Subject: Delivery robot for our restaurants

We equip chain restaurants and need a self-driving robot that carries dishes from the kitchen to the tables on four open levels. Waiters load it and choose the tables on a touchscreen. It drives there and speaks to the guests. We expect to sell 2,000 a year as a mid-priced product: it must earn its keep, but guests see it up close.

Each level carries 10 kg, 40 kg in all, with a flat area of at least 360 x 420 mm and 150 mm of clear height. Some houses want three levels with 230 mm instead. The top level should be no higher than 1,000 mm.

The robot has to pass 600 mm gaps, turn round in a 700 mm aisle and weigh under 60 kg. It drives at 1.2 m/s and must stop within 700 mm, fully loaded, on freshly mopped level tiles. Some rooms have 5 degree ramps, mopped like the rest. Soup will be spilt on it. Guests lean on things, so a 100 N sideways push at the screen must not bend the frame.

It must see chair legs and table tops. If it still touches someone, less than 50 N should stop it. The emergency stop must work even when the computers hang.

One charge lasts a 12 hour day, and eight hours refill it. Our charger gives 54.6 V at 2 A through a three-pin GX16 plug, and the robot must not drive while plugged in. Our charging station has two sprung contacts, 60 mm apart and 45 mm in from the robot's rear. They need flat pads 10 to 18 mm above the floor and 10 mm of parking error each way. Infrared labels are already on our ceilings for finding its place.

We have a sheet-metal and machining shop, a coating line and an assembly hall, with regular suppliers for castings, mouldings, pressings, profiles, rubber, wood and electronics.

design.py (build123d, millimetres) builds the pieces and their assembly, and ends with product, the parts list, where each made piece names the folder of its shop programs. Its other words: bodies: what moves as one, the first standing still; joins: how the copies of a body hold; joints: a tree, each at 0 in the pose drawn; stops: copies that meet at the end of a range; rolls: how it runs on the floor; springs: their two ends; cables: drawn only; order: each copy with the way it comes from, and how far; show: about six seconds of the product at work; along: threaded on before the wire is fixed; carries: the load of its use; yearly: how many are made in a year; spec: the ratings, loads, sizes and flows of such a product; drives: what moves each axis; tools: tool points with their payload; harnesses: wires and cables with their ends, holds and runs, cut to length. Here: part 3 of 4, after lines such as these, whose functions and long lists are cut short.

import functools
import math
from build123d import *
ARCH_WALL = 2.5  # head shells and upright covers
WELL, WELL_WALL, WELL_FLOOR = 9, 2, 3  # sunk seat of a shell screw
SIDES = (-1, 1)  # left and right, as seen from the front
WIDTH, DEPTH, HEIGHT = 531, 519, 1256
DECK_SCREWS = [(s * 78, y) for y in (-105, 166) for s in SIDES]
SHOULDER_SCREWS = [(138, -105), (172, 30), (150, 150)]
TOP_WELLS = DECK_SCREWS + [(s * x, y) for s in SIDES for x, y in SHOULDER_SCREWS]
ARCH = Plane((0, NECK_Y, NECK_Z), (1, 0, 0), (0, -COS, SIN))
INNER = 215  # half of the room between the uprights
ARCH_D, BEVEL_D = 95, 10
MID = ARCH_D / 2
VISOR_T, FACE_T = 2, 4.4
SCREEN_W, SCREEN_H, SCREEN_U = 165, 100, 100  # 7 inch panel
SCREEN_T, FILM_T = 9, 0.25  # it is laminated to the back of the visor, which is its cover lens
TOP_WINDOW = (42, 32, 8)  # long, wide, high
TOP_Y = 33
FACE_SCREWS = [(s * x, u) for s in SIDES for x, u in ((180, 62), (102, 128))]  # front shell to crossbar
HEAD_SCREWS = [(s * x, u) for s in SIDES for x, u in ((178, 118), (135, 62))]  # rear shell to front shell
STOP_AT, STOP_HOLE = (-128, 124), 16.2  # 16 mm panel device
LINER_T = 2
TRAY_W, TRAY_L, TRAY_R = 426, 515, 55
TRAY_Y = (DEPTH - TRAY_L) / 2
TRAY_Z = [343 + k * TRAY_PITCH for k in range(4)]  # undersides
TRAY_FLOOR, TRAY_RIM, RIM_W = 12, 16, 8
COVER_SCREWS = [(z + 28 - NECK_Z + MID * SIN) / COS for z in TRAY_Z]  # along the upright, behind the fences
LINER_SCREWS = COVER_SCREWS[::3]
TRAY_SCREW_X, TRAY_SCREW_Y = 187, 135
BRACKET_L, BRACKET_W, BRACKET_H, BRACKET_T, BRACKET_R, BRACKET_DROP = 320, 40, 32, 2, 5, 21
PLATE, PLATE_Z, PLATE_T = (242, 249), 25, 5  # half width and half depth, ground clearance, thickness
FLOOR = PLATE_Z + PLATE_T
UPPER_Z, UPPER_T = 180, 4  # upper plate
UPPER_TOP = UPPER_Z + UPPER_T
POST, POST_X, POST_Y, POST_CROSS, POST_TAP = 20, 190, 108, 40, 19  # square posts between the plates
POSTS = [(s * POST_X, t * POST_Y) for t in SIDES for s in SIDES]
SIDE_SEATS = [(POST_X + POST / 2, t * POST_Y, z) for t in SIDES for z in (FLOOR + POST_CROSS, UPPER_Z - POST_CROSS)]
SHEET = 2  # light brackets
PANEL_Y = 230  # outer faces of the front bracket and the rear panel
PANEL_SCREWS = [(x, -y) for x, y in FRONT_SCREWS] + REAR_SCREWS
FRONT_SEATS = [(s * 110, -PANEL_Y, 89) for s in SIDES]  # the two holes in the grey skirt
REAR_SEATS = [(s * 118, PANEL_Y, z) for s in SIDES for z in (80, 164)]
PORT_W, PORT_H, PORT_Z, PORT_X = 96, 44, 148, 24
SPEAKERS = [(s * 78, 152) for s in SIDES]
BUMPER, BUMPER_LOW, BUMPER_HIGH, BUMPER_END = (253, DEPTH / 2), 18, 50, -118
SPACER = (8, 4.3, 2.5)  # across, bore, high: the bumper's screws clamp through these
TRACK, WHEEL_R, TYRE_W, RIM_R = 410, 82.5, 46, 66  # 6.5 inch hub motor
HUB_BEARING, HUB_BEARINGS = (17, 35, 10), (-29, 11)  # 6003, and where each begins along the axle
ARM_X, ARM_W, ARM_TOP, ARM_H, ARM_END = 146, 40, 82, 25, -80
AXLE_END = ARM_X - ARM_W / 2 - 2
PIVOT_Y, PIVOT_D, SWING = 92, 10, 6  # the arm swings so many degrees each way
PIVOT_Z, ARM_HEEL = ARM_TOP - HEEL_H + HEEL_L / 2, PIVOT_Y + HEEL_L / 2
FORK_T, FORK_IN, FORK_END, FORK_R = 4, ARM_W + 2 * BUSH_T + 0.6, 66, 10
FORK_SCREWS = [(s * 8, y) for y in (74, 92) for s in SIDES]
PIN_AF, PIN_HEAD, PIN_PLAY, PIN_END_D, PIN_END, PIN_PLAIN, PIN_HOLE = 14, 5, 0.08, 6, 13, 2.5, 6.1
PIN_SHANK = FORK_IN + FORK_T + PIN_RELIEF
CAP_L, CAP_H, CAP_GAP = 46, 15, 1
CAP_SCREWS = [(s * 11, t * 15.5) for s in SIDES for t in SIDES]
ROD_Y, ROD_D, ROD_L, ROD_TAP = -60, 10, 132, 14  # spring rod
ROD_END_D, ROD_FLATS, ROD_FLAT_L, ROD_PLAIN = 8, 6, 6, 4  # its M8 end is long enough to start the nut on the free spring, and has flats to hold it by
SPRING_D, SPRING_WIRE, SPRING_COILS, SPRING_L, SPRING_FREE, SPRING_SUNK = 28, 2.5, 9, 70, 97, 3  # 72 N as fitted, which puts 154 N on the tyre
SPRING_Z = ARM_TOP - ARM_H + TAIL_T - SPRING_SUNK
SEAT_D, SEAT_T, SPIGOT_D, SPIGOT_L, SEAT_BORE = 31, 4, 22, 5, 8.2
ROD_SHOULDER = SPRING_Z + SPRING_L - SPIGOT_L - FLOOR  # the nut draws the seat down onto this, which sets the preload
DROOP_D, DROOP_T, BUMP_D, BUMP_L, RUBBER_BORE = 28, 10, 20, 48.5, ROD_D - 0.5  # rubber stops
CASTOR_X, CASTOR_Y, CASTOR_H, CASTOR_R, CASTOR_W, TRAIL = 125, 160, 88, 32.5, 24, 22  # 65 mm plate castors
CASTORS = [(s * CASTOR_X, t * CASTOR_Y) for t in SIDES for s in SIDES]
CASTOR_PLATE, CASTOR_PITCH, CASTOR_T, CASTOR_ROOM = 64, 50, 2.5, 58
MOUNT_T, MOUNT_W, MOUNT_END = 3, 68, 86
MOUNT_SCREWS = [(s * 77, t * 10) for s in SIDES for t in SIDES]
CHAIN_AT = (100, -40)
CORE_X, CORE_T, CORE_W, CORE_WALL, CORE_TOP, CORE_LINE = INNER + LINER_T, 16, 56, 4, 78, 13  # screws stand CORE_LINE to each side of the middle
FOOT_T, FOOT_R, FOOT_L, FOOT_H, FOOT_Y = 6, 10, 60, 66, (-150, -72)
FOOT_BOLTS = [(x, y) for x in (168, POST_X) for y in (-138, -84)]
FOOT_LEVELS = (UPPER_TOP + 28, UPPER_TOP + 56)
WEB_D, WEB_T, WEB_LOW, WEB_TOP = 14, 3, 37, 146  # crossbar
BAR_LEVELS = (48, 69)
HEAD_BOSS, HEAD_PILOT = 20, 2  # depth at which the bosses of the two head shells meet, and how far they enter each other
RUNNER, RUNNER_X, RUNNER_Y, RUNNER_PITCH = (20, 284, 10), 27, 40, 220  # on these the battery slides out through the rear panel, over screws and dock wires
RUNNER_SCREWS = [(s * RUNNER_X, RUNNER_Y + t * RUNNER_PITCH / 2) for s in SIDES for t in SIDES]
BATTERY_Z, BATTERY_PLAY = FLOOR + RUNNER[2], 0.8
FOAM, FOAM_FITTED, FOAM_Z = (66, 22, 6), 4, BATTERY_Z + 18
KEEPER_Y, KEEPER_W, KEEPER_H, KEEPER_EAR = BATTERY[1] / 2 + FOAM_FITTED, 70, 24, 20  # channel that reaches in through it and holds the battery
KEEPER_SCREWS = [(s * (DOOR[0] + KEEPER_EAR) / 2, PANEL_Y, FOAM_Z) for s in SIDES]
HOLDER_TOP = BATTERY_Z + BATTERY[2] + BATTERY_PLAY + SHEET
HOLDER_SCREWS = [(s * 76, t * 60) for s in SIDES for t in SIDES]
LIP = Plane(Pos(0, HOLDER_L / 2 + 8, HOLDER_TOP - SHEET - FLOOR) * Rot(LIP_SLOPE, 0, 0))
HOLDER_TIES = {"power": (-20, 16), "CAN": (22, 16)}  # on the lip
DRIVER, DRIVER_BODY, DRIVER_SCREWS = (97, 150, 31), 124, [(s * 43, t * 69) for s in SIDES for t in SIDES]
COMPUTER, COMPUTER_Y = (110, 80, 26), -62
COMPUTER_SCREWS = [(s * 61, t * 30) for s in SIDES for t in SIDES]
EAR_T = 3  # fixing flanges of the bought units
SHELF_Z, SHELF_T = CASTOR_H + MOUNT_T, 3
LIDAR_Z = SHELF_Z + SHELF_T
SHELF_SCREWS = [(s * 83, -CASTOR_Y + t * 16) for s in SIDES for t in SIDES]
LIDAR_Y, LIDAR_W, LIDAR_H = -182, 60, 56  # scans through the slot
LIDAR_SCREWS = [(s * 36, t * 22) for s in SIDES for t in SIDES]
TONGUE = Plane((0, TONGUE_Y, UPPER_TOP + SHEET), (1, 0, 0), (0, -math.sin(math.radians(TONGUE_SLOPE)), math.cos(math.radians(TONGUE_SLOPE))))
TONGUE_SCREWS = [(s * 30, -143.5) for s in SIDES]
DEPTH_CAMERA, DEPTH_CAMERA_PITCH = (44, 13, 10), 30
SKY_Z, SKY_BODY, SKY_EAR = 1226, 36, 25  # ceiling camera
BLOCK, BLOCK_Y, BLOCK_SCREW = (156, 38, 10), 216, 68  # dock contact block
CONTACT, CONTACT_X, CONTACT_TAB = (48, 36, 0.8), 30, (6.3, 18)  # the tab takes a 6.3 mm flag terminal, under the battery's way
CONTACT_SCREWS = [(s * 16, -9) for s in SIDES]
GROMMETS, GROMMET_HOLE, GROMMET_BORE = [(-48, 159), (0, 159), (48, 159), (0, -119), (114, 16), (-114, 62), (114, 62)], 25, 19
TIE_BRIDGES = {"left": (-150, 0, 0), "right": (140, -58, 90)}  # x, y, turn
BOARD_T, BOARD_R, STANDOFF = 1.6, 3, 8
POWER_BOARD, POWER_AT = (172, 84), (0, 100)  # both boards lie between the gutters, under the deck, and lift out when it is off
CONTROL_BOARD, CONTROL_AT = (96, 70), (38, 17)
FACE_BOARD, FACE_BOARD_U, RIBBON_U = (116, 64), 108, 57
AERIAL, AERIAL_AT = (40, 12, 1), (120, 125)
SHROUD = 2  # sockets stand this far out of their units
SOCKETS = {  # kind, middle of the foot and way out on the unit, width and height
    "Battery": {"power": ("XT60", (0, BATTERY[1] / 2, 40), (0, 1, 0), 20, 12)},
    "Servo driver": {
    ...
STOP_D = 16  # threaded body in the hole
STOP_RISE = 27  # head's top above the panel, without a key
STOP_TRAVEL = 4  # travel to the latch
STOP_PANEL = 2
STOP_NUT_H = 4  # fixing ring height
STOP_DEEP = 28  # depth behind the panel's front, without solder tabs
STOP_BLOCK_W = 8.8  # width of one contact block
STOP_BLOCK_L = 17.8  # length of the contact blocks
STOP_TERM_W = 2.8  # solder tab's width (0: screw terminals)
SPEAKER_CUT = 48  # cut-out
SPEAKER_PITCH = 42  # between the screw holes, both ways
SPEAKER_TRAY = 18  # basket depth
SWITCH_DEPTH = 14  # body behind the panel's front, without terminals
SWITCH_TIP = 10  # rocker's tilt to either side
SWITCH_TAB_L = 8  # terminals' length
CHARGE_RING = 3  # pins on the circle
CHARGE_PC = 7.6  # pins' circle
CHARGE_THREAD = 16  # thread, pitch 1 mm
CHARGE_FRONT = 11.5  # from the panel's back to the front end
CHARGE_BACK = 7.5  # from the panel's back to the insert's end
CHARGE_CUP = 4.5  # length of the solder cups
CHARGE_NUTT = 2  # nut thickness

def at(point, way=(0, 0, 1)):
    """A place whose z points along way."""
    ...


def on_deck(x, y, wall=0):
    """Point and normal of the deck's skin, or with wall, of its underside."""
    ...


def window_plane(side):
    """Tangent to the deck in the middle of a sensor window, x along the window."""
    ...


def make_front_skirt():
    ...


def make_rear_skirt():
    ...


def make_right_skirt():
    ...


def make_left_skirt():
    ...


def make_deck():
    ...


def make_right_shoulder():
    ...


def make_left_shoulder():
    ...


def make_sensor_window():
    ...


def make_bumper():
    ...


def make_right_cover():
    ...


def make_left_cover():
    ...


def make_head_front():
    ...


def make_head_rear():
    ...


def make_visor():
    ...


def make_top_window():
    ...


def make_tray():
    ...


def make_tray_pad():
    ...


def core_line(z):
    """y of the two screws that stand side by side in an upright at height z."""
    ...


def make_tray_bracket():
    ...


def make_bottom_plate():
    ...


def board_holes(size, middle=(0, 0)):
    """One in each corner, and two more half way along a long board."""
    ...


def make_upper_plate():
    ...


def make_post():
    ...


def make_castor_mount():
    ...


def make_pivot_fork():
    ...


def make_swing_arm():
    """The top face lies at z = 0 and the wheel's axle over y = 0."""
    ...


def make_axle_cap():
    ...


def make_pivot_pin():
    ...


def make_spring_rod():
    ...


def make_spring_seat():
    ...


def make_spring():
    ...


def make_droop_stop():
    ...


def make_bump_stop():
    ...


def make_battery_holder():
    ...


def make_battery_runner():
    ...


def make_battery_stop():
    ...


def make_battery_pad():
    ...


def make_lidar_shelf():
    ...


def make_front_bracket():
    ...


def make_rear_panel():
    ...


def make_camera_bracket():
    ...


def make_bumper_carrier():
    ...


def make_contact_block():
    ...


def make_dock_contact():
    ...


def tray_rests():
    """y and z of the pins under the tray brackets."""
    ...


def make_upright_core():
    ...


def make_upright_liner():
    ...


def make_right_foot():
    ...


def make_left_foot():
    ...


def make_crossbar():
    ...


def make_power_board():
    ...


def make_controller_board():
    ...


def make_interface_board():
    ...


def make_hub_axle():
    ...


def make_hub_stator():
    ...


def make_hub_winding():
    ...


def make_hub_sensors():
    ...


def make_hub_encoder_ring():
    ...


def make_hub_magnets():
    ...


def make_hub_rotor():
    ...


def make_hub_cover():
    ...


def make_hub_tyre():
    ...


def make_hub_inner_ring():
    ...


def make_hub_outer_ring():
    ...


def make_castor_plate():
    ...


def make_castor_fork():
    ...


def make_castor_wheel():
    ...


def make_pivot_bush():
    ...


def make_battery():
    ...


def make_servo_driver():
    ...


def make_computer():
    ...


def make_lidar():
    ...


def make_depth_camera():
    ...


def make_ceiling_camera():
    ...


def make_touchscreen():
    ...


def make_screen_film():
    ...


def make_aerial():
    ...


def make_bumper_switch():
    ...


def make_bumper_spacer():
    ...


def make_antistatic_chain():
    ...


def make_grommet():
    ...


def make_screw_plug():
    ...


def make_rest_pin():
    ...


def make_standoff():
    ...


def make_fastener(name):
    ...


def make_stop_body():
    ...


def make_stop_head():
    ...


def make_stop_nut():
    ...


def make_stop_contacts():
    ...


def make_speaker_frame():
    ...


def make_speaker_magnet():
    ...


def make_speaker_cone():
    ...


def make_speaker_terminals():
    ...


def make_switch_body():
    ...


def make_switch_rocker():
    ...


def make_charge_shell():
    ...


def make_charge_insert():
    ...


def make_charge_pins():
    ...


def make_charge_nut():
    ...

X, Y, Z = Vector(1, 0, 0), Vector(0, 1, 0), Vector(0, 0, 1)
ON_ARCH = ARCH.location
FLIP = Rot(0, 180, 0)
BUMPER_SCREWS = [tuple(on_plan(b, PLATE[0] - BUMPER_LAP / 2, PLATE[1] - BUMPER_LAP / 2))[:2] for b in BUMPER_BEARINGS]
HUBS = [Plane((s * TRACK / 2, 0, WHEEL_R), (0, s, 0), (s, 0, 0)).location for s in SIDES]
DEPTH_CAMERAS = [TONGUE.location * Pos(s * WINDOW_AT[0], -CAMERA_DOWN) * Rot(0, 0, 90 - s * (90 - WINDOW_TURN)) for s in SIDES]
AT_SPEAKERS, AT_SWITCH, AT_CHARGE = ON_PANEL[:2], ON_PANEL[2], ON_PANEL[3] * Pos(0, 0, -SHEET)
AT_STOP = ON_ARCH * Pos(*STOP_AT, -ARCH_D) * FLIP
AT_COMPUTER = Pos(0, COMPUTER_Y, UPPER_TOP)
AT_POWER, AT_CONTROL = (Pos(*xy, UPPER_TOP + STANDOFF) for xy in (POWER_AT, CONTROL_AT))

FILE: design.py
AT_FACE_BOARD = ON_ARCH * Pos(0, FACE_BOARD_U, -WEB_D - WEB_T - STANDOFF) * FLIP
BOARD_SEATS = [place * Pos(*hole) for place, size in ((AT_POWER, POWER_BOARD), (AT_CONTROL, CONTROL_BOARD), (AT_FACE_BOARD, FACE_BOARD)) for hole in board_holes(size)]
SPEAKER_FIXINGS = [p * Pos(s * SPEAKER_PITCH / 2, t * SPEAKER_PITCH / 2) for p in AT_SPEAKERS for s in SIDES for t in SIDES]
CASTOR_BOLTS = [(x + s * CASTOR_PITCH / 2, y + t * CASTOR_PITCH / 2) for x, y in CASTORS for s in SIDES for t in SIDES]
# Machine screws without a locking nut go in with medium thread locker, or on a nylon patch where they pass through ABS
FASTENERS = {  # name: the standard part, and the places of its copies with z pointing away from the work
    "Castor screw": ("ISO7380 M5x12", [at((x, y, CASTOR_H - CASTOR_T), -Z) for x, y in CASTOR_BOLTS]),
    "Castor nut": ("ISO10511 M5", [at((x, y, SHELF_Z)) for x, y in CASTOR_BOLTS]),
    "Mount screw": ("ISO4762 M5x8", [at((x + a, y + b, FLOOR + MOUNT_T)) for x, y in CASTORS for a, b in MOUNT_SCREWS]),
    "Bumper screw": ("ISO7380 M4x10", [at((x, y, PLATE_Z - SPACER[2] - SHEET), -Z) for x, y in BUMPER_SCREWS]),
    "Contact screw": ("TAPPING 3.5x8", [at((s * CONTACT_X + x, BLOCK_Y + y, PLATE_Z - BLOCK[2] - CONTACT[2]), -Z) for s in SIDES for x, y in CONTACT_SCREWS]),
    "Block screw": ("ISO7380 M4x16", [at((s * BLOCK_SCREW, BLOCK_Y, PLATE_Z - BLOCK[2]), -Z) for s in SIDES]),
    "Chain screw": ("ISO7380 M4x6", [at((*CHAIN_AT, PLATE_Z - 1), -Z)]),
    "Pivot nut": ("ISO10511 M6", [at((s * ARM_X + FORK_IN / 2 + FORK_T, PIVOT_Y, PIVOT_Z), X) for s in SIDES]),
    "Cap screw": ("ISO4762 M6x30", [at((s * ARM_X + x, y, ARM_TOP + CAP_GAP + CAP_H)) for s in SIDES for x, y in CAP_SCREWS]),  # tightened crosswise to 4 Nm: the cap bridges a gap, on a hollow axle
    "Fork screw": ("ISO7380 M4x10", [at((s * ARM_X + x, y, PLATE_Z), -Z) for s in SIDES for x, y in FORK_SCREWS]),
    "Rod screw": ("ISO7380 M6x16", [at((s * ARM_X, ROD_Y, PLATE_Z), -Z) for s in SIDES]),
    "Preload nut": ("ISO10511 M8", [at((s * ARM_X, ROD_Y, SPRING_Z + SPRING_L + SEAT_T)) for s in SIDES]),  # tightened to 8 Nm, on the rod's narrow shoulder
    "Holder screw": ("ISO4762 M5x8", [at((x, y, FLOOR + SHEET)) for x, y in HOLDER_SCREWS]),
    "Runner screw": ("ISO7380 M5x12", [at((x, y, PLATE_Z), -Z) for x, y in RUNNER_SCREWS]),
    "Battery stop screw": ("ISO7380 M4x8", [at(Vector(p) + SHEET * Y, Y) for p in KEEPER_SCREWS]),
    "Battery stop nut": ("CLINCH M4", [at(Vector(p) - SHEET * Y, -Y) for p in KEEPER_SCREWS]),
    "Driver stud": ("STUD M3x10", [at((x, y, HOLDER_TOP - SHEET)) for x, y in DRIVER_SCREWS]),
    "Driver nut": ("ISO10511 M3", [at((x, y, HOLDER_TOP + EAR_T)) for x, y in DRIVER_SCREWS]),
    "Shelf screw": ("ISO7045 M3x6", [at((x, y, LIDAR_Z)) for x, y in SHELF_SCREWS]),
    "Lidar screw": ("ISO7045 M3x6", [at((x, LIDAR_Y + y, LIDAR_Z + EAR_T)) for x, y in LIDAR_SCREWS]),
    "Panel screw": ("ISO7380 M4x6", [at((x, y, FLOOR + SHEET)) for x, y in PANEL_SCREWS]),
    "Skirt nut": ("CLINCH M4", [at(Vector(p) - t * SHEET * Y, -t * Y) for t, seats in zip(SIDES, (FRONT_SEATS, REAR_SEATS)) for p in seats]),
    "Speaker nut": ("CLINCH M3", [p * Pos(0, 0, -SHEET) * FLIP for p in SPEAKER_FIXINGS]),
    "Speaker screw": ("ISO7045 M3x5", [p * Pos(0, 0, 0.8) for p in SPEAKER_FIXINGS]),
    "Lower post screw": ("ISO7380 M8x20", [at((x, y, PLATE_Z), -Z) for x, y in POSTS]),
    "Upper post screw": ("ISO4762 M8x20", [at((x, y, UPPER_TOP + FOOT_T * (y < 0))) for x, y in POSTS]),
    "Board screw": ("ISO7045 M3x6", [p * Pos(0, 0, BOARD_T) for p in BOARD_SEATS]),
    "Computer screw": ("ISO7045 M3x8", [at((x, COMPUTER_Y + y, UPPER_TOP + EAR_T)) for x, y in COMPUTER_SCREWS]),
    "Depth camera screw": ("ISO7045 M2.5x6", [p * Pos(s * DEPTH_CAMERA_PITCH / 2, 0, -SHEET) * FLIP for p in DEPTH_CAMERAS for s in SIDES]),
    "Camera bracket screw": ("ISO7380 M4x6", [at((x, y, UPPER_TOP + SHEET)) for x, y in TONGUE_SCREWS]),
    "Core screw": ("ISO7380 M6x20", [at((s * (CORE_X - FOOT_T), y, z), -s * X) for s in SIDES for z in FOOT_LEVELS for y in core_line(z)]),
    "Foot screw": ("ISO4762 M6x20", [at((s * x, y, UPPER_TOP + FOOT_T)) for s in SIDES for x, y in FOOT_BOLTS]),
    "Foot nut": ("ISO10511 M6", [at((s * x, y, UPPER_Z), -Z) for s in SIDES for x, y in FOOT_BOLTS]),
    "Liner screw": ("ISO7380 M4x10", [ON_ARCH * at((s * INNER, u, -CORE_LINE - MID), -s * X) for s in SIDES for u in LINER_SCREWS]),
    "Cover screw": ("TAPPING 3.5x25", [ON_ARCH * at((s * INNER, u, -MID), -s * X) for s in SIDES for u in COVER_SCREWS]),
    "Crossbar screw": ("ISO4762 M6x16", [ON_ARCH * at((s * (CORE_X - WEB_T), u, t * CORE_LINE - MID), -s * X) for s in SIDES for u in BAR_LEVELS for t in SIDES]),
    "Ceiling camera screw": ("ISO7045 M3x6", [at((s * SKY_EAR, TOP_Y, SKY_Z + EAR_T)) for s in SIDES]),
    "Face screw": ("TAPPING 3.5x10", [ON_ARCH * at((x, u, -WEB_D - WEB_T), -Z) for x, u in FACE_SCREWS]),
    "Head screw": ("TAPPING 3.5x13", [ON_ARCH * at((x, u, -HEAD_BOSS - WELL_FLOOR), -Z) for x, u in HEAD_SCREWS]),
    "Shoulder cover screw": ("ISO7380 M4x8", [at((s * x, y, UPPER_TOP + WELL_FLOOR)) for s in SIDES for x, y in SHOULDER_SCREWS]),
    "Deck screw": ("ISO7380 M4x8", [at((x, y, UPPER_TOP + WELL_FLOOR)) for x, y in DECK_SCREWS]),
    "End skirt screw": ("ISO7380 M4x8", [at(Vector(p) + t * WELL_FLOOR * Y, t * Y) for t, seats in zip(SIDES, (FRONT_SEATS, REAR_SEATS)) for p in seats]),
    "Side skirt screw": ("ISO7380 M4x10", [at((s * (x + WELL_FLOOR), y, z), s * X) for s in SIDES for x, y, z in SIDE_SEATS]),
    "Tray screw": ("TAPPING 3.5x10", [at((s * TRAY_SCREW_X, TRAY_Y + t * TRAY_SCREW_Y, z - BRACKET_T), -Z) for z in TRAY_Z for s in SIDES for t in SIDES]),
    "Bracket screw": ("ISO7380 M6x16", [at((s * (INNER - BRACKET_T), y, z - BRACKET_DROP), -s * X) for z in TRAY_Z for s in SIDES for y in core_line(z - BRACKET_DROP)]),
}


def fasteners(name):
    standard, places = FASTENERS[name]
    return [place * make_fastener(standard) for place in places]


def placed(piece, places):
    return [place * piece for place in places]


def at_arms(x, y, z):
    return [Pos(s * ARM_X + x, y, z) for s in SIDES]


if __name__ == "__main__":
    assembly = Compound(children=[
        Pos(0, 0, PLATE_Z) * make_bottom_plate(),  # Bottom plate-1
        Pos(0, 0, UPPER_Z) * make_upper_plate(),  # Upper plate-1
        *placed(make_post(), [Pos(x, y, FLOOR) for x, y in POSTS]),  # Post
        *placed(make_castor_mount(), [Pos(x, y, FLOOR) for x, y in CASTORS]),  # Castor mount
        *placed(make_castor_plate(), [Pos(x, y, CASTOR_H) for x, y in CASTORS]),  # Castor plate
        *placed(make_castor_fork(), [Pos(x, y, CASTOR_H) for x, y in CASTORS]),  # Castor fork
        *placed(make_castor_wheel(), [at((x, y + TRAIL, CASTOR_R), X) for x, y in CASTORS]),  # Castor wheel
        *placed(make_pivot_fork(), at_arms(0, 0, FLOOR)),  # Pivot fork
        *placed(make_pivot_pin(), [p * Rot(0, 90, 0) for p in at_arms(FORK_IN / 2 - PIN_SHANK, PIVOT_Y, PIVOT_Z)]),  # Pivot pin
        *placed(make_swing_arm(), at_arms(0, 0, ARM_TOP)),  # Swing arm
        *placed(make_pivot_bush(), [at((s * ARM_X + t * ARM_W / 2, PIVOT_Y, PIVOT_Z), t * X) for s in SIDES for t in SIDES]),  # Pivot bush
        *placed(make_axle_cap(), [p * FLIP for p in at_arms(0, 0, ARM_TOP + CAP_GAP)]),  # Axle cap
        *placed(make_spring_rod(), at_arms(0, ROD_Y, FLOOR)),  # Spring rod
        *placed(make_droop_stop(), at_arms(0, ROD_Y, FLOOR)),  # Droop stop
        *placed(make_bump_stop(), at_arms(0, ROD_Y, SPRING_Z + SPRING_L - SPIGOT_L - BUMP_L)),  # Bump stop
        *placed(make_spring(), at_arms(0, ROD_Y, SPRING_Z)),  # Spring

        *placed(make_spring_seat(), [p * FLIP for p in at_arms(0, ROD_Y, SPRING_Z + SPRING_L)]),  # Spring seat
        *placed(make_hub_axle(), HUBS),  # Hub axle
        *placed(make_hub_stator(), HUBS),  # Hub stator
        *placed(make_hub_winding(), HUBS),  # Hub winding
        *placed(make_hub_sensors(), HUBS),  # Hub sensors
        *placed(make_hub_inner_ring(), [p * Pos(0, 0, z) for p in HUBS for z in HUB_BEARINGS]),  # Hub inner ring
        *placed(make_hub_outer_ring(), [p * Pos(0, 0, z) for p in HUBS for z in HUB_BEARINGS]),  # Hub outer ring
        *placed(make_hub_magnets(), HUBS),  # Hub magnets
        *placed(make_hub_rotor(), HUBS),  # Hub rotor
        *placed(make_hub_cover(), HUBS),  # Hub cover
        *placed(make_hub_encoder_ring(), HUBS),  # Hub encoder ring
        *placed(make_hub_tyre(), HUBS),  # Hub tyre
        *placed(make_battery_runner(), [Pos(s * RUNNER_X, RUNNER_Y, FLOOR) for s in SIDES]),  # Battery runner
        Pos(0, 0, BATTERY_Z) * make_battery(),  # Battery-1
        Pos(0, KEEPER_Y, FOAM_Z) * Rot(90, 0, 0) * make_battery_pad(),  # Battery pad-1
        Pos(0, 0, FOAM_Z) * make_battery_stop(),  # Battery stop-1
        Pos(0, 0, FLOOR) * make_battery_holder(),  # Battery holder-1
        Pos(0, 0, HOLDER_TOP) * make_servo_driver(),  # Servo driver-1
        AT_COMPUTER * make_computer(),  # Computer-1
        AT_POWER * make_power_board(),  # Power board-1
        AT_CONTROL * make_controller_board(),  # Controller board-1
        AT_FACE_BOARD * make_interface_board(),  # Interface board-1
        *placed(make_standoff(), [p * Pos(0, 0, -STANDOFF) for p in BOARD_SEATS]),  # Standoff
        *placed(make_grommet(), [Pos(x, y, UPPER_TOP) for x, y in GROMMETS]),  # Grommet
        Pos(0, 0, SHELF_Z) * make_lidar_shelf(),  # Lidar shelf-1
        Pos(0, LIDAR_Y, LIDAR_Z) * make_lidar(),  # Lidar-1
        make_camera_bracket(),  # Camera bracket-1
        *placed(make_depth_camera(), DEPTH_CAMERAS),  # Depth camera
        Rot(0, 0, 180) * make_front_bracket(),  # Front bracket-1
        make_rear_panel(),  # Rear panel-1
        *placed(make_speaker_frame(), AT_SPEAKERS),  # Speaker frame
        *placed(make_speaker_magnet(), AT_SPEAKERS),  # Speaker magnet
        *placed(make_speaker_cone(), AT_SPEAKERS),  # Speaker cone
        *placed(make_speaker_terminals(), AT_SPEAKERS),  # Speaker terminals
        AT_SWITCH * make_switch_body(),  # Switch body-1
        AT_SWITCH * make_switch_rocker(),  # Switch rocker-1
        AT_CHARGE * make_charge_shell(),  # Charge socket-1
        AT_CHARGE * make_charge_insert(),  # Charge socket insert-1
        AT_CHARGE * make_charge_pins(),  # Charge socket pins-1
        AT_CHARGE * make_charge_nut(),  # Charge socket nut-1
        Pos(0, BLOCK_Y, PLATE_Z - BLOCK[2]) * make_contact_block(),  # Contact block-1
        *placed(make_dock_contact(), [Pos(s * CONTACT_X, BLOCK_Y, PLATE_Z - BLOCK[2]) for s in SIDES]),  # Dock contact
        Pos(*CHAIN_AT, PLATE_Z) * make_antistatic_chain(),  # Antistatic chain-1
        make_bumper(),  # Bumper-1
        *placed(make_bumper_spacer(), [Pos(x, y, PLATE_Z - SPACER[2]) for x, y in BUMPER_SCREWS]),  # Bumper spacer
        Pos(0, 0, PLATE_Z - SPACER[2] - SHEET) * make_bumper_carrier(),  # Bumper carrier-1
        Pos(0, 0, PLATE_Z) * make_bumper_switch(),  # Bumper switch-1
        make_front_skirt(),  # Front skirt-1
        make_rear_skirt(),  # Rear skirt-1
        make_left_skirt(),  # Left skirt-1
        make_right_skirt(),  # Right skirt-1
        make_deck(),  # Deck-1
        make_left_shoulder(),  # Left shoulder-1
        make_right_shoulder(),  # Right shoulder-1
        *placed(make_sensor_window(), [window_plane(s).location for s in SIDES]),  # Sensor window
        *placed(make_screw_plug(), [Pos(on_deck(x, y)[0] - 0.5 * Z) for x, y in TOP_WELLS]),  # Screw plug
        make_left_foot(),  # Left foot-1
        make_right_foot(),  # Right foot-1
        *placed(make_upright_core(), [ON_ARCH * Pos(s * (CORE_X + CORE_T / 2), 0) for s in SIDES]),  # Upright core
        *placed(make_upright_liner(), [ON_ARCH * Pos(s * (INNER + LINER_T / 2), 0) for s in SIDES]),  # Upright liner
        *placed(make_rest_pin(), [at((s * CORE_X, y, z), -s * X) for s in SIDES for y, z in tray_rests()]),  # Rest pin
        ON_ARCH * make_left_cover(),  # Left cover-1
        ON_ARCH * make_right_cover(),  # Right cover-1
        ON_ARCH * make_crossbar(),  # Crossbar-1
        ON_ARCH * Pos(0, SCREEN_U, -VISOR_T - FILM_T) * make_touchscreen(),  # Touchscreen-1
        ON_ARCH * Pos(0, SCREEN_U, -VISOR_T) * make_screen_film(),  # Screen film-1
        Pos(0, TOP_Y, SKY_Z) * make_ceiling_camera(),  # Ceiling camera-1
        Pos(0, TOP_Y, HEIGHT - TOP_WINDOW[2]) * make_top_window(),  # Top window-1
        ON_ARCH * make_head_front(),  # Head front-1
        ON_ARCH * make_head_rear(),  # Head rear-1
        ON_ARCH * make_visor(),  # Visor-1
        ON_ARCH * Pos(*AERIAL_AT, ARCH_WALL - ARCH_D) * make_aerial(),  # Aerial-1
        AT_STOP * make_stop_body(),  # Stop button body-1
        AT_STOP * make_stop_head(),  # Stop button head-1
        AT_STOP * Pos(0, 0, STOP_PANEL - ARCH_WALL) * make_stop_nut(),  # Stop button nut-1
        AT_STOP * make_stop_contacts(),  # Stop button contacts-1
        *placed(make_tray(), [Pos(0, TRAY_Y, z) for z in TRAY_Z]),  # Tray
        *placed(make_tray_pad(), [Pos(0, TRAY_Y, z + TRAY_FLOOR) for z in TRAY_Z]),  # Tray pad
        *placed(make_tray_bracket(), [Pos(s * INNER, TRAY_Y, z) * Rot(0, 0, 90 - 90 * s) for z in TRAY_Z for s in SIDES]),  # Tray bracket
        *fasteners("Castor screw"),  # Castor screw
        *fasteners("Castor nut"),  # Castor nut
        *fasteners("Mount screw"),  # Mount screw
        *fasteners("Bumper screw"),  # Bumper screw
        *fasteners("Contact screw"),  # Contact screw
        *fasteners("Block screw"),  # Block screw
        *fasteners("Chain screw"),  # Chain screw
        *fasteners("Pivot nut"),  # Pivot nut
        *fasteners("Cap screw"),  # Cap screw
        *fasteners("Fork screw"),  # Fork screw
        *fasteners("Rod screw"),  # Rod screw
        *fasteners("Preload nut"),  # Preload nut
        *fasteners("Holder screw"),  # Holder screw
        *fasteners("Runner screw"),  # Runner screw
        *fasteners("Battery stop screw"),  # Battery stop screw
        *fasteners("Battery stop nut"),  # Battery stop nut
        *fasteners("Driver stud"),  # Driver stud
        *fasteners("Driver nut"),  # Driver nut
        *fasteners("Shelf screw"),  # Shelf screw
        *fasteners("Lidar screw"),  # Lidar screw
        *fasteners("Panel screw"),  # Panel screw
        *fasteners("Skirt nut"),  # Skirt nut
        *fasteners("Speaker nut"),  # Speaker nut
        *fasteners("Speaker screw"),  # Speaker screw
        *fasteners("Lower post screw"),  # Lower post screw
        *fasteners("Upper post screw"),  # Upper post screw
        *fasteners("Board screw"),  # Board screw
        *fasteners("Computer screw"),  # Computer screw
        *fasteners("Depth camera screw"),  # Depth camera screw
        *fasteners("Camera bracket screw"),  # Camera bracket screw
        *fasteners("Core screw"),  # Core screw
        *fasteners("Foot screw"),  # Foot screw
        *fasteners("Foot nut"),  # Foot nut
        *fasteners("Liner screw"),  # Liner screw
        *fasteners("Cover screw"),  # Cover screw
        *fasteners("Crossbar screw"),  # Crossbar screw
        *fasteners("Ceiling camera screw"),  # Ceiling camera screw
        *fasteners("Face screw"),  # Face screw
        *fasteners("Head screw"),  # Head screw
        *fasteners("Shoulder cover screw"),  # Shoulder cover screw
        *fasteners("Deck screw"),  # Deck screw
        *fasteners("End skirt screw"),  # End skirt screw
        *fasteners("Side skirt screw"),  # Side skirt screw
        *fasteners("Tray screw"),  # Tray screw
        *fasteners("Bracket screw"),  # Bracket screw
    ])


# ================================================================ threads that the shop cuts
PITCH = {2.5: 0.45, 3: 0.5, 4: 0.7, 5: 0.8, 6: 1, 8: 1.25, 10: 1.5, 16: 1}


def thread(d, start, end, male=False):
    return {"male": male, "d": d, "pitch": PITCH[d], "from": list(start), "to": list(end)}


# ================================================================ pieces
WHITE, BLACK, COATED, ZINC = "#f4f4f6 plastic", "#2b2b2e plastic", "black paint", "zinc steel"
S235, DC01, TURNED = "mild steel S235", "steel DC01", "free-cutting steel 11SMnPb30"
MADE = [
    (S235, COATED, "Bottom plate, Upper plate"),
    (S235, ZINC, "Post, Castor mount, Pivot fork, Battery runner, Lidar shelf"),
    ("structural steel S355", ZINC, "Left foot, Right foot"),
    (DC01, ZINC, "Battery holder, Battery stop, Camera bracket, Bumper carrier"),
    (DC01, COATED, "Front bracket, Rear panel, Tray bracket"),
    (TURNED, ZINC, "Pivot pin, Spring rod, Spring seat"),
    ("spring steel", "blackened steel", "Spring"),
    ("aluminium 6061-T6", "aluminium", "Swing arm, Axle cap"),
    ("aluminium 6063-T6", "aluminium", "Upright core"),
    ("aluminium 5052-H32", "aluminium", "Crossbar"),
    ("aluminium 5052-H32", "#a4a5a9 paint", "Upright liner"),
    ("brass C260", "brass", "Dock contact"),
    ("ABS", WHITE, "Rear skirt, Left skirt, Right skirt, Deck, Left shoulder, Right shoulder, Left cover, Right cover, Head front, Head rear"),
    ("ABS", "#77787c plastic", "Front skirt"),
    ("ABS", BLACK, "Tray"),
    ("PA6", BLACK, "Contact block"),
    ("PC", "#55565c plastic", "Sensor window, Top window"),  # tinted, passing infrared
    ("acrylic", "#464858 plastic", "Visor"),  # tinted
    ("silicone", "#3c3c40 rubber", "Tray pad"),
    ("rubber EPDM", "#505053 rubber", "Bumper"),
    ("rubber NR", "black rubber", "Droop stop, Bump stop"),
    ("foam", "black foam", "Battery pad"),
    ("FR4", "green", "Power board, Controller board, Interface board"),
]
HUB = "brushless servo hub motor, 6.5 inch, 48 V, 150 W, 7 Nm, IP65, with Hall sensors, 1024-line encoder and tyre"
CASTOR = "swivel castor, top plate 64 x 64, 65 x 24 polyurethane, 60 kg"
LOUDSPEAKER = "full-range loudspeaker 52 x 52 x 32, 4 ohm, 5 W"
ROCKER = "round rocker switch, hole 20, on-off, 10 A 250 V"
GX16 = "GX aviation connector, 16 mm panel socket, 3 pins, 125 V, 7 A"
MUSHROOM = "emergency stop button 16 mm, 30 mm head, twist release, 2 NC"
BOUGHT = {  # unit, material, finish, grams, threads
    "Hub axle": (HUB, "steel", "steel", 170),
    "Hub stator": (HUB, "electrical steel", "steel", 830),
    "Hub winding": (HUB, "copper", "copper", 390),
    "Hub sensors": (HUB, "FR4", "green plastic", 14),
    "Hub inner ring": (HUB, "steel", "steel", 13),
    "Hub outer ring": (HUB, "steel", "steel", 27),
    "Hub magnets": (HUB, "neodymium", "nickel", 200),
    "Hub rotor": (HUB, "aluminium with a steel ring", "aluminium", 760),
    "Hub cover": (HUB, "aluminium", "aluminium", 150),
    "Hub encoder ring": (HUB, "hard ferrite", "black ferrite", 12),
    "Hub tyre": (HUB, "rubber", "black rubber", 390),
    "Castor plate": (CASTOR, ZINC, ZINC, 120),
    "Castor fork": (CASTOR, ZINC, ZINC, 140),
    "Castor wheel": (CASTOR, "polyurethane on nylon", "#4a423e plastic", 80),
    "Pivot bush": ("flanged plain bush 10 x 12 x 15, flange 18, plastic", "filled pa6 with solid lubricant", "dark grey plastic", 0.96),
    "Battery": ("lithium-ion battery pack 48 V 12 Ah, 13S, with protection board and thermistor", "cells in an ABS case", "blue plastic", 3800),
    "Servo driver": ("dual servo driver for hub motors, 48 V, 2 x 15 A, CAN, with isolated enable input", "aluminium", "dark grey paint", 430),
    "Computer": ("fanless navigation computer, 12 V 10 W", "aluminium", "dark grey paint", 380),
    "Lidar": ("2D lidar sensor, 12 V 2 W", "PC", BLACK, 170),
    "Depth camera": ("stereo depth camera module, USB, 5 V 1 W", "aluminium", "black paint", 12, *(thread(2.5, (s * DEPTH_CAMERA_PITCH / 2, 0, 0), (s * DEPTH_CAMERA_PITCH / 2, 0, 5.5)) for s in SIDES)),
    "Ceiling camera": ("infrared label camera, 120 degrees, USB, 5 V 1.5 W", "aluminium", "black paint", 55),
    "Touchscreen": ("7 inch capacitive touchscreen module without cover glass, for a bonded lens to 3 mm, 1024 x 600, 5 V 2 W", "glass and steel", "dark grey paint", 170),
    "Screen film": ("optically clear adhesive film 165 x 100 x 0.25", "acrylic", "clear", 4),
    "Screw plug": ("push-in silicone blanking plug 11.5 x 6", "silicone", "white rubber", 0.7),
    "Rest pin": ("self-clinching pin 5 x 8, low head, knurled shank, stainless", "stainless steel", "steel", 1.4),
    "Bumper switch": ("tape switch 5 x 4, 640 long, normally open, with 8k2 end resistor and leads", "PVC", "yellow plastic", 20),
    "Bumper spacer": ("round spacer M4 x 2.5, bore 4.3, outside 8, steel", "steel", ZINC, 0.7),
    "Aerial": ("self-adhesive 2.4 GHz aerial 40 x 12 with U.FL lead", "FR4", "black plastic", 1.5),
    "Antistatic chain": ("antistatic ball chain with M4 lug, 37 long", "stainless steel", "steel", 2),
    "Grommet": ("push-in rubber grommet with a tapered lip, hole 25, bore 19, panel 4", "rubber", "black rubber", 3),
    "Standoff": ("male-female hexagon standoff M3 x 8 + 3, 5.5 across flats, brass", "brass", "brass", 1.6, thread(3, (0, 0, 0), (0, 0, -3), True), thread(3, (0, 0, STANDOFF), (0, 0, STANDOFF - 6))),
    "Speaker frame": (LOUDSPEAKER, ZINC, ZINC, 67),
    "Speaker magnet": (LOUDSPEAKER, "hard ferrite", "black ferrite", 37),
    "Speaker cone": (LOUDSPEAKER, "paper", "black paper", 1.4),
    "Speaker terminals": (LOUDSPEAKER, "tinned brass on fibre board", "tin", 0.4),
    "Switch body": (ROCKER, "pa6", "black plastic", 4.1),
    "Switch rocker": (ROCKER, "pc", "black plastic", 1.6),
    "Charge socket": (GX16, "zinc alloy, nickel plated", "nickel", 9.6, thread(CHARGE_THREAD, (0, 0, 0), (0, 0, CHARGE_FRONT), True)),
    "Charge socket insert": (GX16, "phenolic", "black plastic", 1.2),
    "Charge socket pins": (GX16, "brass, silver plated", "brass", 0.91),
    "Charge socket nut": (GX16, "brass, nickel plated", "nickel", 1.4, thread(CHARGE_THREAD, (0, 0, SHEET), (0, 0, SHEET + CHARGE_NUTT))),
    "Stop button body": (MUSHROOM, "pa6", "black plastic", 5, thread(STOP_D, (0, 0, -9.5), (0, 0, -0.5), True)),
    "Stop button head": (MUSHROOM, "pa6", "red plastic", 6),
    "Stop button nut": (MUSHROOM, "pa6", "grey plastic", 1.5, thread(STOP_D, (0, 0, -STOP_PANEL - STOP_NUT_H), (0, 0, -STOP_PANEL))),
    "Stop button contacts": (MUSHROOM, "pa6", "grey plastic", 5),
}
PIECES = {name: {"folder": name.lower().replace(" ", "_"), "material": material, "finish": finish} for material, finish, names in MADE for name in names.split(", ")}
PIECES |= {name: {"bought": unit, "material": material, "finish": finish, "grams": grams} | ({"threads": threads} if threads else {}) for name, (unit, material, finish, grams, *threads) in BOUGHT.items()}
PIECES |= {name: {"bought": standard} for name, (standard, _) in FASTENERS.items()}
for name in ("Speaker cone", "Grommet"):
    PIECES[name]["flexible"] = True
PIECES["Pivot pin"]["threads"] = [thread(PIN_END_D, (0, 0, PIN_SHANK + PIN_PLAIN), (0, 0, PIN_SHANK + PIN_END), True)]
PIECES["Spring rod"]["threads"] = [thread(ROD_END_D, (0, 0, ROD_SHOULDER + ROD_PLAIN), (0, 0, ROD_L), True), thread(6, (0, 0, 0), (0, 0, ROD_TAP))]


# ================================================================ bodies, joints and order
HANDS = {1: "left", 2: "right"}
LEANING, FORWARD = ARCH.y_dir, ARCH.z_dir


def copies(name, first, last=None):
    return [f"{name}-{k}" for k in range(first, (last or first) + 1)]


def each(names, k):
    return [f"{name}-{k}" for name in names.split(", ")]


def hub_fixed(k):
    return each("Hub axle, Hub stator, Hub winding, Hub sensors", k) + copies("Hub inner ring", 2 * k - 1, 2 * k)


def hub_turning(k):
    return each("Hub rotor, Hub magnets, Hub cover, Hub encoder ring, Hub tyre", k) + copies("Hub outer ring", 2 * k - 1, 2 * k)


def put(what, way, travel):
    return {"put": [what] if isinstance(what, str) else what, "from": list(way), "travel": travel}


def drive_in(name, first=1, last=None):
    """Steps that drive these fasteners in, each along its own axis."""
    standard, places = FASTENERS[name]
    ways = {}
    for k in range(first, (last or len(places)) + 1):
        ways.setdefault(tuple(round(v, 5) + 0 for v in places[k - 1].z_axis.direction), []).append(f"{name}-{k}")
    return [put(names, way, float(standard.partition("x")[2] or 16) + 2) for way, names in ways.items()]


def group(name, steps, way, travel):
    return [{"group": name, "steps": steps}, put("@" + name, way, travel)]


def castor_steps(k):
    bolts = 4 * k - 3, 4 * k
    steps = [{"put": [f"Castor mount-{k}"]}, put(each("Castor plate, Castor fork, Castor wheel", k), -Z, 70), *drive_in("Castor screw", *bolts), *drive_in("Castor nut", *bolts)]
    return [*group(f"castor {k}", steps, Z, 60), *drive_in("Mount screw", *bolts)]


def wheel_steps(k):
    four = 4 * k - 3, 4 * k
    steps = [
        {"put": [f"Swing arm-{k}"]}, put(f"Pivot bush-{2 * k - 1}", -X, 20), put(f"Pivot bush-{2 * k}", X, 20), put(f"Pivot fork-{k}", -Z, 40), put(f"Pivot pin-{k}", -X, 70), *drive_in("Pivot nut", k, k),
        put(hub_fixed(k) + hub_turning(k), Z, 120), put(f"Axle cap-{k}", Z, 30), *drive_in("Cap screw", *four),
    ]
    return [
        put(f"Spring rod-{k}", Z, 20), *drive_in("Rod screw", k, k), put(f"Droop stop-{k}", Z, ROD_L + 5),
        *group(f"{HANDS[k]} wheel unit", steps, Z, ROD_L), *drive_in("Fork screw", *four),
        put(f"Bump stop-{k}", Z, 90), put(f"Spring-{k}", Z, 105), put(f"Spring seat-{k}", Z, 40), put(f"Preload nut-{k}", Z, 30),
    ]


def upright_steps(k):
    four = 4 * k - 3, 4 * k
    steps = [{"put": [f"Upright core-{k}"]}, put(f"{HANDS[k].title()} foot-1", -SIDES[k - 1] * X, 20), *drive_in("Core screw", *four)]
    return [*group(f"{HANDS[k]} upright", steps, Z, 40), *drive_in("Foot screw", *four), *drive_in("Foot nut", *four), *drive_in("Upper post screw", k, k)]


def rest_pins(k):
    return copies("Rest pin", len(tray_rests()) * (k - 1) + 1, len(tray_rests()) * k)


def cover_steps(k):
    out = SIDES[k - 1] * X
    liner = group(f"{HANDS[k]} liner", [{"put": [f"Upright liner-{k}"]}, put(rest_pins(k), out, 10)], -out, 30)
    return [*liner, *drive_in("Liner screw", 2 * k - 1, 2 * k), put(f"{HANDS[k].title()} cover-1", out, 50), *drive_in("Cover screw", 4 * k - 3, 4 * k)]


def tray_steps(k):
    four = 4 * k - 3, 4 * k
    steps = [{"put": [f"Tray-{k}"]}, put(copies("Tray bracket", 2 * k - 1, 2 * k), -Z, 20), *drive_in("Tray screw", *four)]
    return [*group(f"tray {k}", steps, -Y, TRAY_L), *drive_in("Bracket screw", *four), put(f"Tray pad-{k}", Z, 50)]


ORDER = [
    {"put": ["Bottom plate-1"]}, put("Bumper switch-1", -Y, 140),
    *group("dock contacts", [{"put": ["Contact block-1"]}, put(copies("Dock contact", 1, 2), -Z, 30), *drive_in("Contact screw")], -Z, 30), *drive_in("Block screw"),
    put("Antistatic chain-1", -Z, 10), *drive_in("Chain screw"),
    *(step for k in range(1, 5) for step in castor_steps(k)),
    *wheel_steps(1), *wheel_steps(2),
    *group("front bracket", [{"put": ["Front bracket-1"]}, *drive_in("Skirt nut", 1, 2)], Z, 100), *drive_in("Panel screw", 1, 3),
    put(copies("Battery runner", 1, 2), Z, 20), *drive_in("Runner screw"),
    *group("battery holder", [{"put": ["Battery holder-1"]}, put(copies("Driver stud", 1, 4), -Z, 12)], Z, 150), *drive_in("Holder screw"), put("Servo driver-1", Z, 60), *drive_in("Driver nut"),
    put("Lidar shelf-1", Z, 40), *drive_in("Shelf screw"), put("Lidar-1", Z, 40), *drive_in("Lidar screw"),
    put(copies("Post", 1, 4), Z, 150), *drive_in("Lower post screw"),
    put("Upper plate-1", Z, 40), *drive_in("Upper post screw", 3, 4), put(copies("Grommet", 1, len(GROMMETS)), Z, 15),
    *group("rear panel", [{"put": ["Rear panel-1"]}, *drive_in("Skirt nut", 3), *drive_in("Speaker nut"), *drive_in("Battery stop nut")], Y, 60), *drive_in("Panel screw", 4),
    *(put(each("Speaker frame, Speaker magnet, Speaker cone, Speaker terminals", k), Y, 40) for k in HANDS), *drive_in("Speaker screw"),
    put(["Switch body-1", "Switch rocker-1"], Y, 30), put(each("Charge socket, Charge socket insert, Charge socket pins", 1), -Y, 20), put("Charge socket nut-1", Y, 15),
    *group("depth cameras", [{"put": ["Camera bracket-1"]}, put(copies("Depth camera", 1, 2), TONGUE.z_dir, 20), *drive_in("Depth camera screw")], Z, 50), *drive_in("Camera bracket screw"),
    put(copies("Standoff", 1, 10), Z, 10), put(["Power board-1", "Controller board-1"], Z, 40), *drive_in("Board screw", 1, 10), put("Computer-1", Z, 40), *drive_in("Computer screw"),
    put("Battery-1", Y, 370), *group("battery stop", [{"put": ["Battery stop-1"]}, put("Battery pad-1", -Y, 20)], Y, 130), *drive_in("Battery stop screw"),
    *upright_steps(1), *upright_steps(2),
    put(["Left shoulder-1", "Right shoulder-1"], LEANING, 1000), *drive_in("Shoulder cover screw"),
    put("Crossbar-1", LEANING, 60), *drive_in("Crossbar screw"),
    put(copies("Standoff", 11, 14), -FORWARD, 10), put("Interface board-1", -FORWARD, 60), *drive_in("Board screw", 11, 14),
    put("Ceiling camera-1", Z, 20), *drive_in("Ceiling camera screw"), put("Top window-1", Z, 15),
    *cover_steps(1), *cover_steps(2), put("Head front-1", FORWARD, 70), *drive_in("Face screw"),
    *group("visor", [{"put": ["Visor-1"]}, put("Screen film-1", -FORWARD, 10), put("Touchscreen-1", -FORWARD, 20)], FORWARD, 20),
    *group("head rear", [{"put": ["Head rear-1"]}, put(["Stop button body-1", "Stop button head-1"], -FORWARD, 20), put("Stop button nut-1", FORWARD, 50), put("Stop button contacts-1", FORWARD, 50), put("Aerial-1", FORWARD, 75)], -FORWARD, 80), *drive_in("Head screw"),
    put("Deck-1", Z, 110), *drive_in("Deck screw"), put(copies("Sensor window", 1, 2), Z, 15), put(copies("Screw plug", 1, len(TOP_WELLS)), Z, 15),
    {"put": ["Front skirt-1"], "path": [[0, -14, -8.4], [0, -170, 0]]}, *drive_in("End skirt screw", 1, 2),
    *group("bumper", [{"put": ["Bumper-1"]}, put(copies("Bumper spacer", 1, len(BUMPER_SCREWS)), -Z, 12)], -Z, 20), put("Bumper carrier-1", -Z, 20), *drive_in("Bumper screw"),
    put("Left skirt-1", -X, 80), put("Right skirt-1", X, 80), *drive_in("Side skirt screw"), {"put": ["Rear skirt-1"], "path": [[0, 0, -4], [0, 140, 0]]}, *drive_in("End skirt screw", 3),
    *(step for k in range(1, 5) for step in tray_steps(k)),
]
BODIES, JOINTS = {"frame": ["Bottom plate-1"]}, []
for k, hand in HANDS.items():
    x = SIDES[k - 1] * ARM_X
    BODIES[f"{hand} arm"] = each("Swing arm, Axle cap", k) + copies("Pivot bush", 2 * k - 1, 2 * k) + copies("Cap screw", 4 * k - 3, 4 * k) + hub_fixed(k)
    BODIES[f"{hand} wheel"] = hub_turning(k)
    JOINTS += [
        {"name": f"{hand} suspension", "type": "hinge", "on": "frame", "moves": f"{hand} arm", "at": [x, PIVOT_Y, PIVOT_Z], "axis": [1, 0, 0], "range": [-SWING, SWING]},
        {"name": f"{hand} wheel", "type": "hinge", "on": f"{hand} arm", "moves": f"{hand} wheel", "at": list(HUBS[k - 1].position), "axis": [1, 0, 0]},
    ]
for k, (x, y) in enumerate(CASTORS, 1):
    BODIES |= {f"castor fork {k}": [f"Castor fork-{k}"], f"castor wheel {k}": [f"Castor wheel-{k}"]}
    JOINTS += [
        {"name": f"castor swivel {k}", "type": "hinge", "on": "frame", "moves": f"castor fork {k}", "at": [x, y, CASTOR_H], "axis": [0, 0, 1]},
        {"name": f"castor wheel {k}", "type": "hinge", "on": f"castor fork {k}", "moves": f"castor wheel {k}", "at": [x, y + TRAIL, CASTOR_R], "axis": [1, 0, 0]},
    ]
BODIES |= {"stop button": ["Stop button head-1"], "rocker": ["Switch rocker-1"]}
JOINTS += [
    {"name": "stop button", "type": "slide", "on": "frame", "moves": "stop button", "at": list((AT_STOP * Pos(0, 0, STOP_RISE)).position), "axis": list(FORWARD), "range": [0, STOP_TRAVEL]},  # it latches, and a twist frees it
    {"name": "power switch", "type": "hinge", "on": "frame", "moves": "rocker", "at": list(AT_SWITCH.position), "axis": [-1, 0, 0], "range": [0, 2 * SWITCH_TIP]},
]


# ================================================================ wiring
def plug(unit, socket, place, k=1):
    kind, foot, out, *_ = SOCKETS[unit][socket]
    mouth = Plane(place * Plane(foot, (0, 0, 1), out).offset(SHROUD).location)
    return {"on": f"{unit}-{k}", "by": kind, "at": list(mouth.origin), "out": list(mouth.z_dir), "row": list(mouth.y_dir)}


def header(board, ref):
    return {"board": f"{board} board-1", "ref": ref}


def end(on, by, spot, out, **more):
    return {"on": on, "by": by, "at": list(spot), "out": list(out), **more}


def tape(on, spot, along):
    return {"by": "tape", "on": on, "at": list(spot), "along": list(along)}


def tie(bridge, along, height):
    return {"tie": "Upper plate-1", "at": [*TIE_BRIDGES[bridge][:2], UPPER_TOP + height], "along": list(along)}


def under_plate(x, y, along, d):
    return tape("Upper plate-1", (x, y, UPPER_Z - d / 2 - 0.2), along)


def holder_tie(socket, height):
    return {"tie": "Battery holder-1", "at": list(LIP.from_local_coords((*HOLDER_TIES[socket], SHEET + height)) + FLOOR * Z), "along": list(-LIP.y_dir)}


def arch(x, u, depth):
    return list(ARCH.from_local_coords((x, u, -depth)))


def down(grommet, dx=0, dy=0):
    """Points that lead down through a grommet, off its middle."""
    x, y = GROMMETS[grommet]
    return [[x + dx, y + dy, z] for z in (UPPER_TOP + 8, UPPER_Z - 8)]


def pin_to_pin(size, amps, **colours):
    return [[net, f"a.{pin}", f"b.{pin}", f"{size} {colour}", amps] for pin, (net, colour) in enumerate(colours.items(), 1)]


def usb(d, *nets):
    return [{"kind": "USB cable, screened, AWG28", "d": d, "from": "a", "to": "b", "cores": [[net, str(pin), str(pin), colour, 0.3] for pin, (net, colour) in enumerate(zip(nets, ("red", "white", "green", "black", "grey")), 1)]}]


def lead(name, after, a, b, way, cover=None, **conductors):
    return {"name": name, "after": after, "ends": {"a": a, "b": b}, "runs": [{"via": ["a", *way, "b"]} | ({"cover": cover} if cover else {})], **conductors}


def up_the_core(k):
    """Holds and free lengths along the back of an upright's core."""
    holds = {f"core {n}": tape(f"Upright core-{k}", arch(SIDES[k - 1] * (CORE_X + CORE_T / 2), 30 - 142 * (6 - n), MID + CORE_W / 2 + 2.5), LEANING) for n in range(7)}
    return holds, [step for name in holds for step in (143, name)][1:]


def hub_leads(k):
    s, driver = SIDES[k - 1], Pos(0, 0, HOLDER_TOP)
    phases, sensors = (end(f"Hub axle-{k}", "lead", (s * AXLE_END, y, WHEEL_R), -s * X) for y in (2, -2.9))
    return [
        {"name": f"{HANDS[k].title()} motor", "after": "Servo driver-1",
         "ends": {"a": phases, "b": plug("Servo driver", f"motor {k}", driver), "brake": header("Power", f"J{7 + k}") | {"after": "Computer-1", "keyed": "length"}},
         "holds": {"plate": under_plate(s * 100, 34, s * X + Y, 3.6) | {"after": "Upper plate-1"}},
         "runs": [{"via": ["a", 110, "b"], "cover": "sleeve"}, {"via": ["b", 65, "plate", 150, *down(4 + k)[::-1], [s * 88, 56, 224], "brake"], "cover": "twisted"}],
         "wires": [[f"{HANDS[k].upper()}_{phase}", f"{start}.{pin}", f"b.{pin}", f"{size} silicone {colour}", amps]
                   for start, size, amps in (("a", "AWG18", 5), ("brake", "AWG22", 1.5)) for pin, (phase, colour) in enumerate(zip("UVW", ("yellow", "green", "blue")), 1)]},
        lead(f"{HANDS[k].title()} encoder", "Servo driver-1", sensors, plug("Servo driver", f"encoder {k}", driver), [110], "braid",
             wires=pin_to_pin("AWG28 flex", 0.05, ENC_5V="red", ENC_0V="black", HALL_U="yellow", HALL_V="green", HALL_W="blue", ENC_A="white", ENC_B="grey", TEMP="brown")),
    ]


def camera_lead(k):
    s = SIDES[k - 1]
    return lead(f"{HANDS[k].title()} depth camera", "Computer-1", plug("Depth camera", "data", DEPTH_CAMERAS[k - 1], k), plug("Computer", f"camera {k}", AT_COMPUTER), [45, "plate", 52],
                holds={"plate": tape("Camera bracket-1", (s * 63, -147, UPPER_TOP + SHEET + 1.6), Y - 0.5 * s * X)}, cables=usb(2.8, "VBUS", "DM", "DP", "GND", "SHIELD"))


# Rails    48 V   battery > fuse F1 10 A > soft-start switch Q1, worked by the rocker; 7 A at full drive power
#          48 V   drives, from that rail through soft-start switch Q3 and relay K1; 6.3 A
#          12 V   converter U1, 3 A: computer with lidar and depth cameras 1.2 A (F3), head 0.7 A (F4), stop loops with the three relays 0.11 A (F5)
#           5 V   converter U2, 3 A: controller board and amplifier 0.8 A; the head makes its own 5 V, 1.2 A
#          54.6 V charge socket or dock contacts > diodes > fuse F2 4 A; 2 A
# Hub motors         servo driver, by "Left motor" and "Right motor"; it slows the robot at 1.3 m/s2 and holds it electrically
# Dynamic brakes     the same leads reach K2 and K3, which load the phases with 1.5 ohm whenever the drives are cut or the power fails; 4.5 A at full speed
# Halls, encoders    servo driver, by "Left encoder" and "Right encoder"; the controller commands it by "CAN"
# Stop button        by "Stop" and "Head power": one contact drops Q3 and K1 to K3 at once, the other the driver's "Enable"; neither needs the controller
# Charger, dock      the charger's plug bridges the socket's third pin, which locks the drives out; the controller reads that pin and the dock's voltage by "Controller link"
# Bumper switch      controller board J5, by "Bumper", watched through its end resistor; loudspeakers at J4, by "Loudspeakers"; the inertial unit is on that board
# Lidar, depth       computer, by "Lidar" and the two depth camera leads
# Ceiling camera, touchscreen, aerial   interface board, which reaches the computer by "Head data"
UP_LEFT, UP_RIGHT = up_the_core(1), up_the_core(2)
TAB_Y, TAB_Z = BLOCK_Y - BLOCK[1] / 2 - 3.4, PLATE_Z - BLOCK[2] + CONTACT_TAB[1] - 1
CHARGE_CUPS = {str(n + 1): list((AT_CHARGE * Rot(0, 0, 90 + 360 * (n + 0.5) / CHARGE_RING) * Pos(CHARGE_PC / 2, 0, -CHARGE_BACK - CHARGE_CUP)).position) for n in range(CHARGE_RING)}
STOP_TABS = {str(n): arch(STOP_AT[0] + s * STOP_BLOCK_W / 2, STOP_AT[1] + t * (STOP_BLOCK_L / 2 - 0.8 * STOP_TERM_W), ARCH_D - STOP_DEEP - 3) for n, (s, t) in enumerate(((s, t) for s in SIDES for t in SIDES), 1)}
STOP_LOOPS = {"STOP_OUT": "red", "STOP_BACK": "orange", "ENABLE": "blue", "COIL_LOW": "violet"}
IN_HEAD = {"after": "Interface board-1"}  # the two long leads are laid before the shoulders, and plugged in once the head is there
HARNESSES = [
    *hub_leads(1), *hub_leads(2), camera_lead(1), camera_lead(2),
    lead("Battery", "Computer-1", header("Power", "J1"), plug("Battery", "power", Pos(0, 0, BATTERY_Z)) | {"after": "Battery-1"}, [210, [-16, 146, 224], *down(1), [0, 156, 96]], wires=pin_to_pin("AWG16 silicone", 7, VBAT="red", GND="black")),
    lead("Drive power", "Computer-1", header("Power", "J2"), plug("Servo driver", "power", Pos(0, 0, HOLDER_TOP)), [170, [-46, 146, 222], *down(0, 3, 2), [-32, 140, 136], "holder", 30],
         holds={"holder": holder_tie("power", 3.2)}, wires=[["DRIVE", "a.1", "b.1", "AWG16 silicone red", 6.3], ["GND", "a.3", "b.2", "AWG16 silicone black", 6.3]]),
    lead("Enable", "Computer-1", header("Power", "J10"), plug("Servo driver", "enable", Pos(0, 0, HOLDER_TOP)), [125, [-59, 146, 213], *down(0, -5, -3), "plate", 75], "twisted",
         holds={"plate": under_plate(-20, 115, X - Y, 2.2)}, wires=[["STOP_OUT", "a.1", "b.1", "AWG26 red", 0.01], ["ENABLE", "a.3", "b.2", "AWG26 blue", 0.01]]),
    lead("Power switch", "Computer-1", header("Power", "J3"), end("Switch body-1", "spade 4.8", (-PORT_X, PANEL_Y - SWITCH_DEPTH - SWITCH_TAB_L / 2, PORT_Z), -Y, row=list(Z), pitch=7), [125, [54, 146, 213], *down(2, 3, -5), "plate", 85, [-20, 170, 152]], "twisted",
         holds={"plate": under_plate(0, 138, -X, 2.8)}, wires=pin_to_pin("AWG24", 0.01, KEY="orange", GND="black")),
    {"name": "Charging", "after": "Computer-1",
     "ends": {"a": header("Power", "J4"), "socket": end("Charge socket pins-1", "solder", (PORT_X, PANEL_Y - SHEET - CHARGE_BACK - CHARGE_CUP, PORT_Z), -Y, pins=CHARGE_CUPS),
              **{f"dock {k}": end(f"Dock contact-{k}", "flag 6.3", (s * CONTACT_X, TAB_Y, TAB_Z), X) for k, s in enumerate(SIDES, 1)}},
     "holds": {"fork": {"at": [48, 166, 160], "along": [0, 0.5, -1]}, "panel": tape("Rear panel-1", (84, PANEL_Y - SHEET - 2.2, 95), -Z), "plate": tape("Bottom plate-1", (56, 208, FLOOR + 2.2), -X - Y)},
     "runs": [{"via": ["a", 95, [43, 146, 222], *down(2, -2, 3), "fork"], "cover": "braid"}, ["fork", 105, [74, 192, 126], "panel", 95, [82, 222, 42], "plate"], ["fork", 60, "socket"], ["plate", 90, [20, 206, 33], "dock 1"], ["plate", 28, "dock 2"]],
     "wires": [["CHARGER", "a.1", "socket.1", "AWG20 red", 2], ["GND", "a.2", "socket.2", "AWG20 black", 2], ["PLUGGED", "a.3", "socket.3", "AWG22 white", 0.01],
               ["GND", "a.4", "dock 2.1", "AWG20 black", 2], ["DOCK", "a.5", "dock 1.1", "AWG20 brown", 2]]},
    lead("CAN", "Computer-1", header("Controller", "J3"), plug("Servo driver", "CAN", Pos(0, 0, HOLDER_TOP)), [170, [75, 38, 214], *down(4, 2, 4), "plate", 105, [126, 100, 172], "rear", 115, [34, 134, 142], "holder", 37], "twisted",
         holds={"plate": under_plate(138, 48, Y, 2.4), "rear": under_plate(90, 122, -X, 2.4), "holder": holder_tie("CAN", 2)}, wires=pin_to_pin("AWG26", 0.05, CAN_H="yellow", CAN_L="green", GND="black")),
    {"name": "Loudspeakers", "after": "Computer-1",
     "ends": {"a": header("Controller", "J4"), **{HANDS[k]: end(f"Speaker terminals-{k}", "solder", (x, PANEL_Y - SPEAKER_TRAY - 1.25, z + SPEAKER_CUT / 2 - 0.8), Z, row=list(X), pitch=6) for k, (x, z) in enumerate(SPEAKERS, 1)}},
     "holds": {"plate": under_plate(148, 48, Y, 3.4), "fork": under_plate(100, 165, Y - X, 3.4), "panel": tape("Rear panel-1", (0, PANEL_Y - SHEET - 1.7, 176), -X)},
     "runs": [{"via": ["a", 205, [62, 26, 218], *down(4, 4, -1), "plate", 140, [138, 120, 176], "fork"], "cover": "twisted"},
              {"via": ["fork", 125, [50, 192, 180], "panel", 95, [-60, 214, 190], "left"], "cover": "twisted"}, {"via": ["fork", 70, [82, 198, 188], "right"], "cover": "twisted"}],
     "wires": [["LEFT+", "a.1", "left.1", "AWG24 white", 0.5], ["LEFT-", "a.2", "left.2", "AWG24 black", 0.5], ["RIGHT-", "a.3", "right.2", "AWG24 black", 0.5], ["RIGHT+", "a.4", "right.1", "AWG24 red", 0.5]]},

    lead("Bumper", "Computer-1", header("Controller", "J5"), end("Bumper switch-1", "lead", (237, BUMPER_END, PLATE_Z + PLATE_T / 2), Y, row=list(Z)), [145, [92, 0, 214], *down(4, -2, -4), "upper", 145, [150, -90, 172], "post", 115, "plate", 40], "twisted",
         holds={"upper": under_plate(114, -40, -Y, 2.2), "post": {"tie": "Post-2", "at": [POST_X + 3, POST / 2 + 1.3 - POST_Y, 125], "along": [0, 0, -1]}, "plate": tape("Bottom plate-1", (212, -94, FLOOR + 1.5), X)}, wires=pin_to_pin("AWG26", 0.01, BUMPER="white", GND="black")),
    lead("Controller link", "Computer-1", header("Power", "J6"), header("Controller", "J1"), [80, [-12, 37, 222]],
         wires=pin_to_pin("AWG24", 0.8, STOP_SENSE="yellow", DRIVE_ON="blue", DRIVE_SENSE="green", BAT_SENSE="white", DOCK_SENSE="brown", PLUGGED="grey", GND="black", **{"+5V": "red"})),
    lead("Computer power", "Computer-1", header("Power", "J5"), plug("Computer", "power", AT_COMPUTER), [90, [-40, 46, 216], [-44, 14, 201]], wires=pin_to_pin("AWG22", 1.2, PC_12V="yellow", GND="black")),
    lead("Serial and sound", "Computer-1", header("Controller", "J2") | {"keyed": "label"}, plug("Computer", "serial", AT_COMPUTER) | {"keyed": "label"}, [75, [-6, -6, 216], [-22, 4, 208]], "twisted",
         wires=[[net, f"a.{pin}", f"b.{pin}", f"AWG26 {colour}", 0.01] for pin, (net, colour) in enumerate((("TX>RX", "green"), ("RX>TX", "blue"), ("GND", "black"), ("LINE_L", "white"), ("LINE_R", "red"), ("GND", "black")), 1)]),
